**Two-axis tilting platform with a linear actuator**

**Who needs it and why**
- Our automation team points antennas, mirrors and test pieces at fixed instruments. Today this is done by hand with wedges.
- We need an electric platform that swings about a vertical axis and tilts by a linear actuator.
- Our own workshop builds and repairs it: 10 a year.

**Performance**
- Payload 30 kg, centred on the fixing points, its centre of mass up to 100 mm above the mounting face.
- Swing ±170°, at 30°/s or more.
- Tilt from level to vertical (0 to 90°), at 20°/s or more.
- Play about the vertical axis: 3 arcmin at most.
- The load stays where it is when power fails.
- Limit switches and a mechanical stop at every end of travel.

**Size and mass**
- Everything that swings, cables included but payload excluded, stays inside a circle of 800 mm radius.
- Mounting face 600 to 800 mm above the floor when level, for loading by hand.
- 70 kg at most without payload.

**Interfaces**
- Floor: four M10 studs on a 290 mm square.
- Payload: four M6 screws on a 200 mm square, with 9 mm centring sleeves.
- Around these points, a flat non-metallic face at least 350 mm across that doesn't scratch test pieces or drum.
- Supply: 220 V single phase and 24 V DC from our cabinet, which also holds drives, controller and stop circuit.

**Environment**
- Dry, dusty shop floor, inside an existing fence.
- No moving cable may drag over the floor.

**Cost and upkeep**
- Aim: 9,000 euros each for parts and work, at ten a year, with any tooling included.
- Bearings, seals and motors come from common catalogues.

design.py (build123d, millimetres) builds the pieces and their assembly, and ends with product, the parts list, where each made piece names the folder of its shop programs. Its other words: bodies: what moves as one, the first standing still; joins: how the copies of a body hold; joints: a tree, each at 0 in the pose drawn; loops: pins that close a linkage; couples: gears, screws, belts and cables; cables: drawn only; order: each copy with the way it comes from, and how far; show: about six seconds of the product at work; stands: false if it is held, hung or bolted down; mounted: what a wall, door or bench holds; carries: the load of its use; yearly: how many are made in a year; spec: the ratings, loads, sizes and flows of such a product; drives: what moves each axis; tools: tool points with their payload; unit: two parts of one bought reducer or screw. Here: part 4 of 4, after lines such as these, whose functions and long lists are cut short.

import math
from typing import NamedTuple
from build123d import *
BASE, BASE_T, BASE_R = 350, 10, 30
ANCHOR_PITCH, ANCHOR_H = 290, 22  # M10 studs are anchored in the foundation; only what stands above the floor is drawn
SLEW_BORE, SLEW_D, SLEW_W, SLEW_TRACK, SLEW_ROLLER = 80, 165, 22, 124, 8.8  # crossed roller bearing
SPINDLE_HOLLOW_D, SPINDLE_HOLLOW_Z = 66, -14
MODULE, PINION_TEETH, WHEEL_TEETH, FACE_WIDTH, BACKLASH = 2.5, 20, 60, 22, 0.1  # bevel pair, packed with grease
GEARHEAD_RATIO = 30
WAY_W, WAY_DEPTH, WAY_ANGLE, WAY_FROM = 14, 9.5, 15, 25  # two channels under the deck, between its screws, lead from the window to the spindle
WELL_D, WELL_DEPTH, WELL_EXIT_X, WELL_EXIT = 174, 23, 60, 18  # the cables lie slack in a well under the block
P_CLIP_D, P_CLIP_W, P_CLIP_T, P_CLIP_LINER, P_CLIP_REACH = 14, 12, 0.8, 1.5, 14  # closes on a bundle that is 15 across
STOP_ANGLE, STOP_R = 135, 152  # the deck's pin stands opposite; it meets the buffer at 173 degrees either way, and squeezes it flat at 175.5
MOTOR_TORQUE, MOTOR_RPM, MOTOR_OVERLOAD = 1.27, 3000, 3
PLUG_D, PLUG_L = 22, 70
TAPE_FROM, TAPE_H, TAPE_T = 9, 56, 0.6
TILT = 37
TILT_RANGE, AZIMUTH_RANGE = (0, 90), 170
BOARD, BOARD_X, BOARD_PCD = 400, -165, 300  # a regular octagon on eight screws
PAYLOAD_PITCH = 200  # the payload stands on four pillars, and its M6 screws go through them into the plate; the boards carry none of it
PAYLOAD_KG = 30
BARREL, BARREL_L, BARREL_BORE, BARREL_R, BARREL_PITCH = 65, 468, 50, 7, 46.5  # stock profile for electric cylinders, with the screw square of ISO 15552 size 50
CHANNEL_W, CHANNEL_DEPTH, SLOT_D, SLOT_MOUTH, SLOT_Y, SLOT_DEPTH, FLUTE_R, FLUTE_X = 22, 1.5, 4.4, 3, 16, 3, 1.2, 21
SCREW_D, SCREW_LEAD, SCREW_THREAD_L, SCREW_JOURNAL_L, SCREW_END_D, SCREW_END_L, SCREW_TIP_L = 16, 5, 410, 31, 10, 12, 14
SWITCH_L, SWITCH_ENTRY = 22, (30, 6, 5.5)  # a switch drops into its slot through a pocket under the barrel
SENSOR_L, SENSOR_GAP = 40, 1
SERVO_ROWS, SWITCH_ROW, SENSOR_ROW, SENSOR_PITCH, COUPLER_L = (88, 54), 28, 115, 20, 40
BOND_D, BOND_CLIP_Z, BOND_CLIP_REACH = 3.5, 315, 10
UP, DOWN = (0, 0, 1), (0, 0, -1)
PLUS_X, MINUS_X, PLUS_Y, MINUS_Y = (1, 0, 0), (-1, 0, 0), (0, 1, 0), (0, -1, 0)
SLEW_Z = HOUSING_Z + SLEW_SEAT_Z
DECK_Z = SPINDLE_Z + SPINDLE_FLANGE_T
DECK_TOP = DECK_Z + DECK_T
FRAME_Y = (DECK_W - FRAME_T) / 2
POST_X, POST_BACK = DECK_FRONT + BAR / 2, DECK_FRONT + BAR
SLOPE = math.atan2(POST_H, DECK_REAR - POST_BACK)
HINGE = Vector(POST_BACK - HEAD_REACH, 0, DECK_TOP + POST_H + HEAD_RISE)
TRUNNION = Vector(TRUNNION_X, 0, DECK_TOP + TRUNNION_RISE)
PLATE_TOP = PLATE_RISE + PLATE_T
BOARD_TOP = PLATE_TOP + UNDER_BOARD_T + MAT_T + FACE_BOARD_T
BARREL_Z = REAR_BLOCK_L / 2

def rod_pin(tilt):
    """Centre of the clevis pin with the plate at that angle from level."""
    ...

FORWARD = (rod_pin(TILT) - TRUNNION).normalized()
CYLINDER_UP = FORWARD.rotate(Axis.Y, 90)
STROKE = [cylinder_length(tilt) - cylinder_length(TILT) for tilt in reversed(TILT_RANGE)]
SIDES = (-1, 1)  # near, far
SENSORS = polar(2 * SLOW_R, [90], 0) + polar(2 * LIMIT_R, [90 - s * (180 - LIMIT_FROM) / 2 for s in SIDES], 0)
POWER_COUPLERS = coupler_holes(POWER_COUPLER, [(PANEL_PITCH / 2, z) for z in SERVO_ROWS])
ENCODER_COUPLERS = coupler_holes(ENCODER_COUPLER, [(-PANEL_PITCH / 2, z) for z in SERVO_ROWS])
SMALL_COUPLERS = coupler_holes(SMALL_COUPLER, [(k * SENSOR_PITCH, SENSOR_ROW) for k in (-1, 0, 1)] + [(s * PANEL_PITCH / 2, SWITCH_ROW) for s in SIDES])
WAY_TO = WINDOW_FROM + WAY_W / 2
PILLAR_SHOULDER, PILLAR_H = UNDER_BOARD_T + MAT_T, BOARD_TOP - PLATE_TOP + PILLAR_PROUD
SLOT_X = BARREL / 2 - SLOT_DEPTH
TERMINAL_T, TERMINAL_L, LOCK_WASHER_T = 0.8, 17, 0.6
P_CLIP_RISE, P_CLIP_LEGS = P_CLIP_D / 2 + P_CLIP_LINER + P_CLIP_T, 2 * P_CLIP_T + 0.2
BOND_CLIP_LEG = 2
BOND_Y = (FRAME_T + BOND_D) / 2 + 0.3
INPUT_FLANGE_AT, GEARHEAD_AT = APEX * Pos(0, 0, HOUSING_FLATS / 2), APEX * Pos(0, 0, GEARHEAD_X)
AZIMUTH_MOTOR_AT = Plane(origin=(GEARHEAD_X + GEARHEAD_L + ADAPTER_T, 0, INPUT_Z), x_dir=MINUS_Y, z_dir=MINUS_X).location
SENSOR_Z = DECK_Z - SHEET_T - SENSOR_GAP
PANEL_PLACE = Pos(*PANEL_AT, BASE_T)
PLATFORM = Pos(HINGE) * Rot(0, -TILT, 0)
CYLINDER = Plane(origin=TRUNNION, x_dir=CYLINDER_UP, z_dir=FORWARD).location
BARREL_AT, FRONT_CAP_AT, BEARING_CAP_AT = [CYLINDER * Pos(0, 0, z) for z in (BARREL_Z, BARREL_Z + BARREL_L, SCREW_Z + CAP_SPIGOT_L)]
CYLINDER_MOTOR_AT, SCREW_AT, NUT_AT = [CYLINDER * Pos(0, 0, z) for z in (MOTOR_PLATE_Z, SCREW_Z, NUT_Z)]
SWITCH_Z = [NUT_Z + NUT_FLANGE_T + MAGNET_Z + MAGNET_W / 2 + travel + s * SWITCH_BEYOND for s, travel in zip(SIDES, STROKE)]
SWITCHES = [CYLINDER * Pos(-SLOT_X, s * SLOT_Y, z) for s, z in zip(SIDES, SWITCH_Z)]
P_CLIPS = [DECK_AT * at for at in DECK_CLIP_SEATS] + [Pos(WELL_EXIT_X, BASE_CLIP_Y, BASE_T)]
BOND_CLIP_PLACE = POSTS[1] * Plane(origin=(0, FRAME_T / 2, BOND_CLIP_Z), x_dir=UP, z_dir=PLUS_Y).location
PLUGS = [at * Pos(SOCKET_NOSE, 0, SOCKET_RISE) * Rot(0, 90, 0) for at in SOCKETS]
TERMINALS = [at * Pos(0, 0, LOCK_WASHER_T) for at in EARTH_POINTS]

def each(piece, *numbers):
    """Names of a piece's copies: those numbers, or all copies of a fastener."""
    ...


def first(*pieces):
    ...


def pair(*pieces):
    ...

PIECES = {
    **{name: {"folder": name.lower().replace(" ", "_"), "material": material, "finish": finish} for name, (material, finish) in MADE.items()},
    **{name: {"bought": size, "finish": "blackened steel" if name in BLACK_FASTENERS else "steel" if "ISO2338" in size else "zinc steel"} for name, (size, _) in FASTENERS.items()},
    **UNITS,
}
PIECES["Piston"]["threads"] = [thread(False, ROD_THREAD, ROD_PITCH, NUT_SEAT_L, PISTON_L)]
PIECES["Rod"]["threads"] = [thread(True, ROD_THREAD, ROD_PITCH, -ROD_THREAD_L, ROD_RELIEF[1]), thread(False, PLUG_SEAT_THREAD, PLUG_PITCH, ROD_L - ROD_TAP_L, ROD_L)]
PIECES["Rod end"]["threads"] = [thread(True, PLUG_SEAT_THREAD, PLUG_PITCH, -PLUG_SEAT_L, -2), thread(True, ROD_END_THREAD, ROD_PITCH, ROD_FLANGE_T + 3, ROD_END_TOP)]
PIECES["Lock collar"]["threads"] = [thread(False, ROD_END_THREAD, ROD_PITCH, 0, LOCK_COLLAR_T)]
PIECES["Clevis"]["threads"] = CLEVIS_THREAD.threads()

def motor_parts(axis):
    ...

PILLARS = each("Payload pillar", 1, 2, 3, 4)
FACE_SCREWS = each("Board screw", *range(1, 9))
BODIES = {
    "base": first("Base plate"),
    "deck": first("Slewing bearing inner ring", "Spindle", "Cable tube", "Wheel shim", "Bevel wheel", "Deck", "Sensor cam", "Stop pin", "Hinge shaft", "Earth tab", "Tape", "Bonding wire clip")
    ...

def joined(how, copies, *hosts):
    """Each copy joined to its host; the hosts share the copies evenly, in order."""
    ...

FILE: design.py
JOINS = [
    *joined("press", each("Block dowel") + each("Housing dowel"), "Adapter block-1"),
    *joined("press", each("Spindle dowel"), "Spindle-1"),
    *joined("press", each("Deck dowel") + each("Bracket dowel") + first("Stop pin"), "Deck-1"),
    *joined("press", each("Plate dowel") + PILLARS, "Payload plate-1"),
    *joined("press", each("Head dowel"), *pair("Post")),
    *joined("press", each("Foot pin"), *pair("Diagonal")),
    *joined("press", each("Top pin"), *pair("Diagonal")),
    *joined("press", pair("Hinge bush"), *pair("Hinge lug")),
    *joined("press", pair("Trunnion bush"), *pair("Trunnion bracket")),
    *joined("press", pair("Eye bush"), "Rod eye-1"),
    *joined("press", pair("Trunnion pin"), "Rear block-1"),
    *joined("press", first("Rod bush", "Rod seal"), "Front cap-1"),
    *joined("clamp", pair("Cylinder switch"), "Barrel-1"),
    ["Spindle seal-1", "Housing-1", "press"],
    ["Tube seal-1", "Adapter block-1", "press"],
    ["Cable tube-1", "Spindle-1", "press"],
    ["Buffer pin-1", "Stop block-1", "press"],
    ["Stop buffer-1", "Buffer pin-1", "press"],
    ["Guide key-1", "Piston-1", "press"],
    ["Hole plug-1", "Motor plate-1", "press"],
    ["Bevel pinion-1", "Gearhead output-1", "glue"],
    ["Gearhead input-1", "Azimuth motor rotor-1", "clamp"],
    ["Motor hub-1", "Cylinder motor rotor-1", "clamp"],
    ["Screw hub-1", "Ball screw-1", "clamp"],
    ["Pin circlip-1", "Clevis pin-1", "snap"],
    ["Rear buffer-1", "Bearing cap-1", "glue"],
    ["Front buffer-1", "Piston-1", "glue"],
    ["Tape-1", "Post-2", "glue"],
]


# ---------------------------------------------------------------- order of assembly
def put(copies, way=None, travel=0):
    step = {"put": [copies] if isinstance(copies, str) else copies}
    return {**step, "from": way, "travel": travel} if way else step


def earthed(number, way):
    return [put(f"{piece}-{number}", way, 20) for piece in ("Earth lock washer", "Ring terminal", "Earth screw")]


def clipped(number, way):
    return [put([f"P-clip-{number}", f"P-clip liner-{number}"], way, 25), put(f"Clip screw-{number}", way, 20)]


def group(name, *steps):
    return {"group": name, "steps": list(steps)}


BACKWARD, CYLINDER_DOWN = -FORWARD, -CYLINDER_UP
FACE = Vector(UP).rotate(Axis.Y, -TILT)
DIAGONAL_FACE = Vector(UP).rotate(Axis.Y, math.degrees(SLOPE))
STOP_WAY = Vector(PLUS_X).rotate(Axis.Z, STOP_ANGLE)
OUTWARD = {1: MINUS_Y, 2: PLUS_Y}
ORDER = [
    group("turntable",
          put("Housing-1"), put(first("Slewing bearing outer ring", "Slewing bearing inner ring"), UP, 50), put(each("Bearing screw"), UP, 50),
          put("Spindle-1", UP, 80), put(each("Spindle screw"), UP, 40), put("Spindle seal-1", UP, 30), put("Spindle dowel-2", UP, 20), put("Spindle dowel-1", DOWN, 130),
          put("Wheel shim-1", DOWN, 130), put("Bevel wheel-1", DOWN, 130), put(each("Wheel screw"), DOWN, 130), put("Cable tube-1", DOWN, 140),
          put("Housing O-ring-1", DOWN, 30), put("Bearing nipple-1", MINUS_X, 15)),
    group("block", put("Adapter block-1"), put(each("Block dowel"), DOWN, 20), put("Housing dowel-1", UP, 20), put("Tube seal-1", UP, 25)),
    group("stop", put("Stop block-1"), put("Buffer pin-1", UP, 25), put("Stop buffer-1", UP, 20)),
    group("flange", put("Input flange-1"), put("Flange O-ring-1", MINUS_X, 15), put("Gearhead O-ring-1", PLUS_X, 15)),
    group("gearhead",
          put(first("Gearhead flange", "Gearhead ring", "Gearhead tail", "Gearhead output", "Gearhead input")),
          put("Pinion shim-1", MINUS_X, 40), put("Pinion key-1", UP, 15), put("Bevel pinion-1", MINUS_X, 50), put("Pinion set screw-1", UP, 20)),
    *[group(f"side {k}",
            put(f"Diagonal-{k}"), put(f"Top pin-{k}", MINUS_X, 15), put(f"Foot pin-{k}", DOWN, 15), put(f"Post-{k}", MINUS_X, 20), put(f"Diagonal screw-{k}", MINUS_X, 60),
            put(f"Head dowel-{k}", UP, 20)) for k in OUTWARD],
    group("frame",
          put("Deck-1"), put(each("Deck dowel") + each("Bracket dowel", 3, 4), UP, 20), put("Stop pin-1", DOWN, 25), put("Sensor cam-1", DOWN, 15), put(each("Cam screw"), DOWN, 15),
          *[put(f"@side {k}", UP, 30) for k in OUTWARD], put(each("Frame screw"), DOWN, 40),
          put("Earth tab-1", PLUS_Y, 20), put(pair("Tab lock washer"), PLUS_Y, 15), put(each("Tab screw"), PLUS_Y, 40),
          *earthed(2, DIAGONAL_FACE), *earthed(3, PLUS_Y), *earthed(5, DOWN), *earthed(6, DOWN), *clipped(1, DOWN), *clipped(2, DOWN),
          put("Bonding wire clip-1", PLUS_Y, 20), put("Clip screw-4", PLUS_Y, 30)),
    # The deck's cables go down the tube as the frame is seated, and are laid in the well before its lid goes on.
    group("pedestal",
          put("Base plate-1"), put("@block", UP, 30), put(each("Block screw"), UP, 60), put("Connector panel-1", UP, 30), put(each("Panel screw"), UP, 20),
          *earthed(1, UP), put("Earth lock washer-7", UP, 20), put("Supply earth screw-1", UP, 20),
          put(first("Azimuth motor coupler", "Cylinder motor coupler", "Azimuth encoder coupler", "Cylinder encoder coupler") + each("Sensor coupler", 1, 2, 3, 4, 5), PLUS_X, 30),
          put(pair("Motor coupler nut", "Encoder coupler nut") + each("Sensor coupler nut"), MINUS_X, 20),
          put("@turntable", UP, 30), put(each("Housing washer"), UP, 20), put(each("Housing screw"), UP, 70), put("@stop", STOP_WAY, 20), put(each("Stop screw"), STOP_WAY, 70),
          put("@flange", PLUS_X, 20), put(each("Input flange screw"), PLUS_X, 30),
          put("@gearhead", PLUS_X, 70), put(each("Gearhead screw"), PLUS_X, 30), put("Motor adapter-1", PLUS_X, 40), put(each("Adapter screw"), PLUS_X, 45),
          put(motor_parts("Azimuth") + first("Azimuth motor rotor"), PLUS_X, 45), put(each("Motor screw", 1, 2, 3, 4), PLUS_X, 30), put("Gearhead clamp screw-1", MINUS_Y, 70),
          put(first("Motor socket", "Encoder socket"), PLUS_Y, 20), put(first("Motor plug", "Encoder plug"), MINUS_X, 20),
          put("Sensor bracket-1", PLUS_Y, 20), put(each("Sensor bracket screw"), PLUS_Y, 50), put(each("Proximity sensor", 1, 2, 3), UP, 50), put(each("Sensor nut"), UP, 20),
          put("@frame", UP, 30), put(each("Deck screw"), UP, 45), *clipped(3, UP), put("Well lid-1", DOWN, 15), put(each("Lid screw"), DOWN, 20)),
    put(each("Anchor stud")), put("@pedestal", UP, 30), put(each("Anchor nut"), UP, 20),
    group("hinge", put("Hinge shaft-1"), *[put(f"Head-{k}", way, 60) for k, way in OUTWARD.items()], put(each("Shaft set screw"), MINUS_X, 20)),
    put("@hinge", UP, 30), put(each("Head screw"), UP, 65), *[put(f"Hinge shim-{k}", way, 35) for k, way in OUTWARD.items()],
    # The plate goes on the shaft with its far lug and the eye bolted to it; the near lug slides in under it, and is dowelled from above.
    *[group(f"lug {k}", put(f"Hinge lug-{k}"), put(f"Hinge bush-{k}", way, 30)) for k, way in OUTWARD.items()],
    group("eye", put("Rod eye-1"), *[put(f"Eye bush-{k}", way, 20) for k, way in OUTWARD.items()]),
    group("plate",
          put("Payload plate-1"), put(PILLARS, FACE, 15), put(each("Plate dowel", 1, 2, 5, 6), -FACE, 20), put("@lug 2", -FACE, 20), put("@eye", -FACE, 20),
          put(each("Plate screw", 1, 2, 5, 6), FACE, 40), *earthed(4, -FACE)),
    put("@plate", PLUS_Y, 35), put("@lug 1", MINUS_Y, 35), put(each("Plate dowel", 3, 4), FACE, 30), put(each("Plate screw", 3, 4), FACE, 40),
    group("ram",
          put(first("Ball screw", "Ball nut")), put("Grease nipple-1", CYLINDER_UP, 15), put("Piston-1", FORWARD, 200), put(each("Nut screw"), BACKWARD, 30),
          put("Tip guide-1", FORWARD, 25), put("Tip circlip-1", FORWARD, 15),
          put("Wear ring-1", BACKWARD, 30), put("Magnet ring-1", FORWARD, 30), put("Wear ring-2", FORWARD, 20), put("Guide key-1", CYLINDER_DOWN, 15)),
    group("nose", put("Front cap-1"), put("Rod bush-1", BACKWARD, 30), put("Rod seal-1", FORWARD, 15)),
    *[group(f"bracket {k}", put(f"Trunnion bracket-{k}"), put(f"Trunnion bush-{k}", way, 30)) for k, way in OUTWARD.items()],
    group("screw hub", put("Screw hub-1"), put("Hub screw-2", CYLINDER_DOWN, 30)),
    group("motor", put(motor_parts("Cylinder") + first("Cylinder motor rotor")), put("Motor hub-1", FORWARD, 20), put("Hub screw-1", MINUS_Y, 30), put("Coupling spider-1", FORWARD, 20)),
    group("cylinder",
          put("Rear block-1"), *[put(f"Trunnion pin-{k}", way, 25) for k, way in OUTWARD.items()],
          *[put([f"Thrust bearing outer ring-{k}", f"Thrust bearing inner ring-{k}"], FORWARD, 35) for k in (1, 2)],
          put("Bearing cap-1", FORWARD, 15), put(each("Bearing cap screw"), FORWARD, 25), put("Rear buffer-1", FORWARD, 15),
          put("@ram", FORWARD, 80), put("Spacer ring-1", BACKWARD, 60), put("Lock nut-1", BACKWARD, 60), put("@screw hub", BACKWARD, 50),
          put("Rod-1", FORWARD, 140), put("Front buffer-1", FORWARD, 440),
          put("Barrel-1", FORWARD, 800), put(each("Rear block screw"), BACKWARD, 60), put("Grease port plug-1", CYLINDER_UP, 15),
          put("@nose", FORWARD, 330), put(each("Front cap screw"), FORWARD, 40), put("Rod end-1", FORWARD, 30), put("Lock collar-1", FORWARD, 35), put("Clevis-1", FORWARD, 35),
          *[{"put": [name], "path": [FORWARD * (BARREL_Z + BARREL_L / 2 - z), CYLINDER_DOWN * 15]} for name, z in zip(pair("Cylinder switch"), SWITCH_Z)],
          put("Motor plate-1", BACKWARD, 25), put(each("Motor plate screw"), BACKWARD, 30), put("Hole plug-1", MINUS_Y, 15),
          put("@motor", BACKWARD, 55), put(each("Motor screw", 5, 6, 7, 8), BACKWARD, 30),
          put(["Motor socket-2", "Encoder socket-2"], CYLINDER_DOWN, 20), put(["Motor plug-2", "Encoder plug-2"], BACKWARD, 20), put("@bracket 2", PLUS_Y, 30)),
    # The cylinder comes down with its far bracket; the near one slides on over the deck, and is dowelled from below.
    {"put": ["@cylinder"], "path": [Vector(UP) * 10, Vector(PLUS_X) * 350, Vector(UP) * 150]}, put(each("Bracket screw", 3, 4), UP, 30),
    {"put": ["@bracket 1"], "path": [Vector(MINUS_Y) * 25, Vector(UP) * 70]}, put(each("Bracket dowel", 1, 2), DOWN, 35), put(each("Bracket screw", 1, 2), UP, 30),
    put("Clevis pin-1", MINUS_Y, 70), put("Pin circlip-1", PLUS_Y, 15),
    put("Under board-1", FACE, 35), put("Damping mat-1", FACE, 30), put("Face board-1", FACE, 30), put(FACE_SCREWS, FACE, 50),
    {"put": ["Tape-1"], "in_place": "wound"},
]

# ---------------------------------------------------------------- cables
# The two servo drives, the 24 V supply, the controller and the safety relay stand in a cabinet; its leads plug into the connector panel.
# Rail 1: 220 V single phase, 6 A, feeds both drives; each gives its motor 2.8 A, 8.4 A peak.
# Rail 2: 24 V DC, 2.5 A, feeds the brakes (0.3 A each) and the five switches. Rail 3: 5 V, 0.2 A from each drive, feeds its encoder.
# Azimuth motor and brake: drive 1 and its brake relay; orange 4 x 1.0 + 2 x 0.5 mm2, M17 coupler of coding 1. Its encoder: drive 1; green, A-coded M12 coupler.
# Cylinder motor and brake: drive 2 and its brake relay; orange 4 x 1.0 + 2 x 0.5 mm2, M17 coupler of coding 2. Its encoder: drive 2; black, X-coded M12 coupler.
# Drive 1 has its speed limit set to 30 degrees a second over the whole swing.
# Slow and home sensor: input 1 of drive 1, which repeats that limit while the cam covers it; sensor coupler 1.
# Azimuth limit sensors: the clockwise and the anticlockwise inhibit of drive 1; sensor couplers 2 and 3. Cylinder switches: the two inhibits of drive 2; sensor couplers 4 and 5.
# Each drive has its own 6 A breaker in the cabinet, and trips on its motor's overload (I2t); nothing on the machine does so.
# The cabinet's two-channel stop button opens the safety relay, which removes torque from both drives and drops both brakes.
# Earth: the cabinet's lead goes under the supply earth screw on the base plate; 2.5 mm2 runs on from the base plate to the deck, and from the deck to the frame's tab
# and to the payload plate. Each lead has its own screw in a bare thread, over a toothed washer.
# The motors are earthed through their orange cables. The machine has no guards of its own, and runs inside a fence.
# The five cables of the deck are clamped under it and on the base plate. Between spindle and well exit they lie loose over 0.7 m, so that full travel twists them
# 250 degrees a metre; they are robot cables, rated for 360. None trails over the floor, and the leads from the panel to the cabinet are left out
POWER_D, FEEDBACK_D, SENSOR_LEAD_D, EARTH_D = 8, 7, 2.6, 4
ORANGE, GREEN, BLACK = "#e0643c plastic", "#3f8f63 plastic", "black rubber"


def leaving(body, place, z, way=UP):
    """A cable's station on a piece: so far along that way of the piece, and heading on."""
    start = (place * Pos(Vector(way) * z)).position
    return [body, start, (place * Pos(Vector(way) * (z + 1))).position - start]


def arriving(body, place, z, way=UP):
    body, point, heading = leaving(body, place, z, way)
    return [body, point, -heading]


class Lane(NamedTuple):
    """A cable's place in the loom, to the right of its middle and above it; and its channel under the deck."""

    right: float
    above: float
    channel: int
    across: float

    def station(self, body, point, heading, up=UP):
        heading, up = Vector(heading).normalized(), Vector(up).normalized()
        return [body, Vector(point) + heading.cross(up) * self.right + up * self.above, heading]

    def in_clip(self, body, clip, way, up):
        heading = (clip * Pos(0, way, 0)).position - clip.position
        return [self.station(body, (clip * Pos(0, s * way * P_CLIP_W / 2, P_CLIP_RISE)).position, heading, up) for s in SIDES]

    def to_base(self, from_clip=0):
        """Through the deck's clips, the window and a channel, down the tube, round the well and out through the base plate's clip."""
        radial, floor = Vector(PLUS_X).rotate(Axis.Z, self.channel * WAY_ANGLE), BASE_T + P_CLIP_RISE
        in_channel = self._replace(right=self.across, above=0)
        return [
            *[station for clip in P_CLIPS[from_clip:2] for station in self.in_clip("deck", clip, -1, UP)],
            self.station("deck", (280, -6, DECK_Z - P_CLIP_RISE + 1), (-1, -0.4, 0.15)), self.station("deck", (195, -12, DECK_Z + 8), MINUS_X),
            *[in_channel.station("deck", radial * r + Vector(0, 0, DECK_Z + WAY_DEPTH / 2), -radial) for r in (WAY_TO, SPINDLE_HOLLOW_D / 2)],
            *[self.station(body, (0, 0, z), DOWN, Vector(MINUS_X).rotate(Axis.Z, twist)) for body, z, twist in (("deck", 178, 0), ("deck", 112, 45), ("base", floor + 27, 90))],
            *[self.station("base", (x, y, floor), heading, DOWN) for x, y, heading in WELL_LOOP],
            *self.in_clip("base", P_CLIPS[2], 1, DOWN),
        ]


POWER_LANE, FEEDBACK_LANE, EARTH_LANE = Lane(-3.5, 0, -1, -2), Lane(4, 0, 1, 3), Lane(0.6, 5.1, -1, 4.3)
SWITCH_LANES = [Lane(-0.7, -5.8, 1, -5), Lane(1.9, -5.5, 1, -2.2)]
WELL_LOOP = [(0, 27, PLUS_Y), (-32, 59, MINUS_X), (-72, 0, MINUS_Y), (0, -70, PLUS_X), (WELL_EXIT_X, 0, PLUS_Y)]


def cable(d, finish, *stations):
    return {"d": d, "finish": finish, "through": list(stations)}


def inlets(holes):
    return [arriving("base", PANEL_PLACE * seat, COUPLER_L) for seat in holes.places()]


def at_terminal(way, body, number):
    return way(body, TERMINALS[number - 1] * Pos(0, 0, 2.5), TERMINAL_L, PLUS_X)


POWER_INLETS, ENCODER_INLETS, SENSOR_INLETS = inlets(POWER_COUPLERS), inlets(ENCODER_COUPLERS), inlets(SMALL_COUPLERS)
CABLES = [
    cable(POWER_D, ORANGE, leaving("base", PLUGS[0], PLUG_L), ["base", (180, 112, 97), (-1, 0.55, 0)], POWER_INLETS[0]),
    cable(FEEDBACK_D, GREEN, leaving("base", PLUGS[1], PLUG_L), ["base", (180, 96, 114), (-1, 0.4, -0.1)], ENCODER_INLETS[0]),
    cable(POWER_D, ORANGE, leaving("cylinder", PLUGS[2], PLUG_L), ["cylinder", (675, 22, 148), PLUS_Y], ["cylinder", (600, 62, 180), (-1, 0.1, 0.3)],
          *POWER_LANE.to_base(), ["base", (28, 166, 40), (-1, 0, 0.6)], POWER_INLETS[1]),
    cable(FEEDBACK_D, BLACK, leaving("cylinder", PLUGS[3], PLUG_L), ["cylinder", (668, 48, 134), PLUS_Y], ["cylinder", (590, 80, 165), (-1, 0, 0.4)],
          *FEEDBACK_LANE.to_base(), ["base", (34, 152, 42), (-1, -0.3, 0.7)], ENCODER_INLETS[1]),
    *[cable(SENSOR_LEAD_D, BLACK, leaving("base", Pos(x, y, SENSOR_Z), SENSOR_L, DOWN), inlet) for (x, y, _), inlet in zip(SENSORS, SENSOR_INLETS)],
    *[cable(SENSOR_LEAD_D, BLACK, leaving("cylinder", at, SWITCH_L / 2, DOWN),
            *[leaving("cylinder", CYLINDER * Pos(-x, s * SLOT_Y, 0), -z, DOWN) for x, z in ((SLOT_X, BARREL_Z + 50), (BARREL / 2 + 3, BARREL_Z + 10))],
            leaving("cylinder", CYLINDER * Pos(-BARREL / 2 - 4, s * 4, 0), 30, DOWN), ["deck", (490 - 2 * s, 45 - 2 * s, 185), PLUS_Y],
            *lane.to_base(), ["base", (36, 152 + 3 * s, 30), (-1, 0, 0.2)], inlet)
      for s, at, lane, inlet in zip(SIDES, SWITCHES, SWITCH_LANES, SENSOR_INLETS[3:])],
    cable(EARTH_D, GREEN, at_terminal(leaving, "deck", 5), *EARTH_LANE.to_base(from_clip=1), at_terminal(arriving, "base", 1)),
    cable(EARTH_D, BLACK, at_terminal(leaving, "deck", 2), ["deck", (373, 152, 302), (1, 0, -0.8)], ["deck", (468, 132, 226), (0.2, -0.5, -1)], at_terminal(arriving, "deck", 6)),
    cable(BOND_D, GREEN, at_terminal(leaving, "platform", 4), ["deck", HINGE + Vector(-10, 190, 0), PLUS_X], ["deck", (POST_X - 12, 152, HINGE.Z - 4), (1, -0.5, -0.6)],
          arriving("deck", BOND_CLIP_PLACE * Pos(0, 0, BOND_CLIP_LEG + BOND_D / 2), 0, PLUS_X),
          *[["deck", (POST_X, FRAME_Y + BOND_Y, DECK_TOP + TAPE_FROM + z), DOWN] for z in (TAPE_H, 0)], at_terminal(arriving, "deck", 3)),
]

# ---------------------------------------------------------------- drives
BEVEL_RATIO = WHEEL_TEETH / PINION_TEETH
AZIMUTH_RATIO = GEARHEAD_RATIO * BEVEL_RATIO
AZIMUTH_TORQUE = MOTOR_TORQUE * AZIMUTH_RATIO * 0.9  # N m, after the losses of gearhead and bevel pair
THRUST = MOTOR_TORQUE * 2 * math.pi / (SCREW_LEAD / 1000) * 0.85  # N
PAYLOAD_CENTRE = (PLATFORM * Pos(BOARD_X, 0, PLATE_TOP + PILLAR_H)).position
TILT_TRAVEL = [tilt - TILT for tilt in TILT_RANGE]

product = {
    "name": "Two-axis tilting platform with an electric cylinder",
    "yearly": 10,
    "pieces": PIECES,
    "bodies": BODIES,
    "joins": JOINS,
    "joints": [
        {"name": "azimuth", "type": "hinge", "on": "base", "moves": "deck", "at": (0, 0, SLEW_Z + SLEW_W / 2), "axis": UP, "range": [-AZIMUTH_RANGE, AZIMUTH_RANGE]},
        {"name": "pinion", "type": "hinge", "on": "base", "moves": "pinion", "at": GEARHEAD_AT.position, "axis": PLUS_X},
        {"name": "azimuth rotor", "type": "hinge", "on": "base", "moves": "azimuth rotor", "at": AZIMUTH_MOTOR_AT.position, "axis": PLUS_X},
        {"name": "elevation", "type": "hinge", "on": "deck", "moves": "platform", "at": HINGE, "axis": MINUS_Y, "range": TILT_TRAVEL},
        {"name": "trunnion", "type": "hinge", "on": "deck", "moves": "cylinder", "at": TRUNNION, "axis": PLUS_Y},
        {"name": "stroke", "type": "slide", "on": "cylinder", "moves": "rod", "at": FRONT_CAP_AT.position, "axis": FORWARD, "range": STROKE},
        {"name": "screw", "type": "hinge", "on": "cylinder", "moves": "screw", "at": SCREW_AT.position, "axis": FORWARD},
    ],
    "loops": [{"between": ["rod", "platform"], "at": rod_pin(TILT), "axis": PLUS_Y}],
    "couples": [
        {"follows": "pinion", "drive": "azimuth", "ratio": -BEVEL_RATIO, "between": ["Bevel pinion-1", "Bevel wheel-1"]},
        {"follows": "azimuth rotor", "drive": "pinion", "ratio": GEARHEAD_RATIO, "between": ["Gearhead input-1", "Gearhead output-1"], "unit": True},
        {"follows": "screw", "drive": "stroke", "ratio": -360 / SCREW_LEAD, "between": ["Ball screw-1", "Ball nut-1"], "unit": True},
    ],
    "drives": [
        {"joint": "azimuth", "by": ["Azimuth motor stator-1", "Azimuth motor rotor-1"], "rated": round(AZIMUTH_TORQUE), "peak": round(MOTOR_OVERLOAD * AZIMUTH_TORQUE),
         "speed": 6 * MOTOR_RPM / AZIMUTH_RATIO, "brake": True},
        {"joint": "stroke", "by": ["Cylinder motor stator-1", "Cylinder motor rotor-1"], "rated": int(THRUST), "peak": int(MOTOR_OVERLOAD * THRUST),
         "speed": MOTOR_RPM * SCREW_LEAD / 60, "brake": True},
    ],
    "tools": [{"on": "Payload plate-1", "at": PAYLOAD_CENTRE, "payload_kg": PAYLOAD_KG}],
    "carries": [{"on": PILLARS, "newtons": round(9.81 * PAYLOAD_KG)}],
    "cables": CABLES,
    "order": ORDER,

    "show": [
        {"move": {"stroke": 95, "azimuth": 50}, "seconds": 1},
        {"move": {"stroke": -220, "azimuth": 50}, "seconds": 2},
        {"move": {"stroke": -90, "azimuth": -125}, "seconds": 2},
        {"move": {"stroke": 0, "azimuth": 0}, "seconds": 1.5},
    ],
    "stands": False,
    "mounted": ["Base plate-1", *each("Anchor stud")],
    "spec": {
        "grams": 55000,
        "mates": [["Base plate-1", f"holes {ANCHOR_PITCH}"], ["Payload plate-1", f"holes {PAYLOAD_PITCH}"]],
        "volts": 220,
        "watts": 800,
        "work": [{"drive": "stroke", "by": "motor", "out": "elevation", "travel": TILT_RANGE[1], "newtons": round(9.81 * PAYLOAD_KG * math.hypot(BOARD_X, BOARD_TOP)), "rated": int(THRUST)}],
    },
}
